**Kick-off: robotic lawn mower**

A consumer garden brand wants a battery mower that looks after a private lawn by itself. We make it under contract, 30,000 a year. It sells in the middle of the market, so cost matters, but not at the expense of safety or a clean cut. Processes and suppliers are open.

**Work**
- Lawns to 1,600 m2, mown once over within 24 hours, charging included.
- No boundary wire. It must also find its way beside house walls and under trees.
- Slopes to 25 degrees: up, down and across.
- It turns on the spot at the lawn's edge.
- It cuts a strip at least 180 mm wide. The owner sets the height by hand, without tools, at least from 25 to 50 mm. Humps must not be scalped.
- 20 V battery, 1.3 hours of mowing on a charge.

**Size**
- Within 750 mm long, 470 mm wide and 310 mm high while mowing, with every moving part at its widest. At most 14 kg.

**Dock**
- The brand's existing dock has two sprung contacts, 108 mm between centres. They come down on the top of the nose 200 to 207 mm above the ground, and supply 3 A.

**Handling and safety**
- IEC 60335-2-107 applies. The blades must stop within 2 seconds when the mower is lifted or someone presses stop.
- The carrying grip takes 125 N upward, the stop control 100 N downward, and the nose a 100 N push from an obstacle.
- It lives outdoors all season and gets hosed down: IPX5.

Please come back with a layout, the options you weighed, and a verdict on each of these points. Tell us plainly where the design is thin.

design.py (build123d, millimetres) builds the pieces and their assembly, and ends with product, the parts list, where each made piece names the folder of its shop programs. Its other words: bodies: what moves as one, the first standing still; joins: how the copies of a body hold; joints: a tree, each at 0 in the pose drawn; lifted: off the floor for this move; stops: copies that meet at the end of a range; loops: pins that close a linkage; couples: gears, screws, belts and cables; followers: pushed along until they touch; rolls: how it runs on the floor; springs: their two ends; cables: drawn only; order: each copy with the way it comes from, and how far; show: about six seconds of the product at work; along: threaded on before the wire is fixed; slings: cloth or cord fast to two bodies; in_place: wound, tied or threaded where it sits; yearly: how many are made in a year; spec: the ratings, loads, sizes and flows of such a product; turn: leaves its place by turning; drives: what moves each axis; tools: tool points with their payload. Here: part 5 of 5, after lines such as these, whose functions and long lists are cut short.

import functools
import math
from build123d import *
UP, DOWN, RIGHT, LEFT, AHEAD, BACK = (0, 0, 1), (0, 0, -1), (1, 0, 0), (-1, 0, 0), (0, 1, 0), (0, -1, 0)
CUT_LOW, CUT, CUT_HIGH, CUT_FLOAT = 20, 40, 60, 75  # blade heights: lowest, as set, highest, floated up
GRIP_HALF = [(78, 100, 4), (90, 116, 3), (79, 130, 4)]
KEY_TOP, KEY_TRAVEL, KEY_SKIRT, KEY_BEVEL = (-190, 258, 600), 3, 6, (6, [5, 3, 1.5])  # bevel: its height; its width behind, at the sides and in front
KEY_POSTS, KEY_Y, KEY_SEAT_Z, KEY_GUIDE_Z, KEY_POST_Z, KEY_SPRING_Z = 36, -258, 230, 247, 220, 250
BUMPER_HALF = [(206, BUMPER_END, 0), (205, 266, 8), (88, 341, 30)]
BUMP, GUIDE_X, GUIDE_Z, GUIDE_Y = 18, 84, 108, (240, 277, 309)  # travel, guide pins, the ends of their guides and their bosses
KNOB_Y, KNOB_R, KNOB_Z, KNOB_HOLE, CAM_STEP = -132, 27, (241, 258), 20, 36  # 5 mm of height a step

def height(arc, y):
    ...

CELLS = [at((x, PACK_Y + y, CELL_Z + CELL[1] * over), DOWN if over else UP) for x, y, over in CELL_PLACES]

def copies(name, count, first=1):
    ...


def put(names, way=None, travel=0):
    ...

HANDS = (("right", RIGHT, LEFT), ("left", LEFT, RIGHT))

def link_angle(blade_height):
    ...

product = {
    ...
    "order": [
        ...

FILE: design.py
        {"group": "cells", "steps": [
            put("Cell holder-1"), *[put(f"@cell {k}", UP, 70) for k in range(1, len(CELLS) + 1)], put("Cell holder-2", UP, 15),
            put(["Cell strip-1", "Cell strip-2", "Return strip-1"], DOWN, 75), put(["Cell strip-3", "Cell strip-4", "End strip-1"], UP, 10), put("Protection board-1", UP, 10), put("Battery socket-1", UP, 10)]},
        {"group": "battery", "steps": [put("Battery case-1"), put("@cells", UP, 85), put("Battery cover-1", UP, 20)]},
        {"group": "hatch", "steps": [put("Battery hatch-1"), put("Hatch foam-1", UP, 10)]},
        put("@battery", DOWN, 160), put("@hatch", DOWN, 80), put(copies("Hatch screw", 2), DOWN, 90),
        {"put": ["Shaft key-1"], "path": [[4, 0, 0], [0, 0, -55]]}, put("Blade hub-1", DOWN, 55), put("Hub washer-1", DOWN, 40), put("Hub screw-1", DOWN, 50),
        {"group": "disc", "steps": [put("Blade disc-1"), put(copies("Blade insert", 3), DOWN, 20), put(copies("Blade", 3), DOWN, 15), put(copies("Blade screw", 3), DOWN, 20)]},
        put("@disc", DOWN, 55), put(copies("Disc screw", 3), DOWN, 45),
    ],
    "show": [
        {"move": {"lid": 80}, "seconds": 0.5},
        {"move": {"height": -3 * CAM_STEP, "float": link_angle(CUT - 15)}, "seconds": 0.7},
        {"move": {"lid": 0}, "seconds": 0.4},
        {"move": {"roll": 500, "disc": 2160}, "seconds": 1.8, "steady": True},
        {"move": {"bumper": BUMP, "disc": 2520}, "seconds": 0.3},
        {"move": {"roll": 400, "bumper": 0, "disc": 3240}, "seconds": 0.6},
        {"move": {"steering.turn": 90, "disc": 4320}, "seconds": 1},
        {"move": {"steering.turn": 0, "disc": 5400}, "seconds": 0.8},
        {"move": {"stop key": KEY_TRAVEL}, "seconds": 0.3},
    ],
    "spec": {"size": [420, 680, 277], "grams": 12500, "volts": 20, "run_hours": 1.3, "ip": 5, "loads": [
        {"on": "Grip bar-1", "newtons": 125, "way": list(UP), "at": [0, -332, GRIP_HALF[0][1]]}, {"on": "Stop key-1", "newtons": 100, "way": list(DOWN), "at": [0, KEY_Y, height(KEY_TOP, KEY_Y)]},
        {"on": "Bumper-1", "newtons": 100, "way": list(BACK), "at": [0, BUMPER_HALF[2][1], GUIDE_Z]},
        {"joint": "height", "newton_metres": 2}, {"joint": "steering.turn", "newton_metres": 4}, *({"joint": f"{name} wheel", "newton_metres": 6} for name, _, _ in HANDS)]},
}
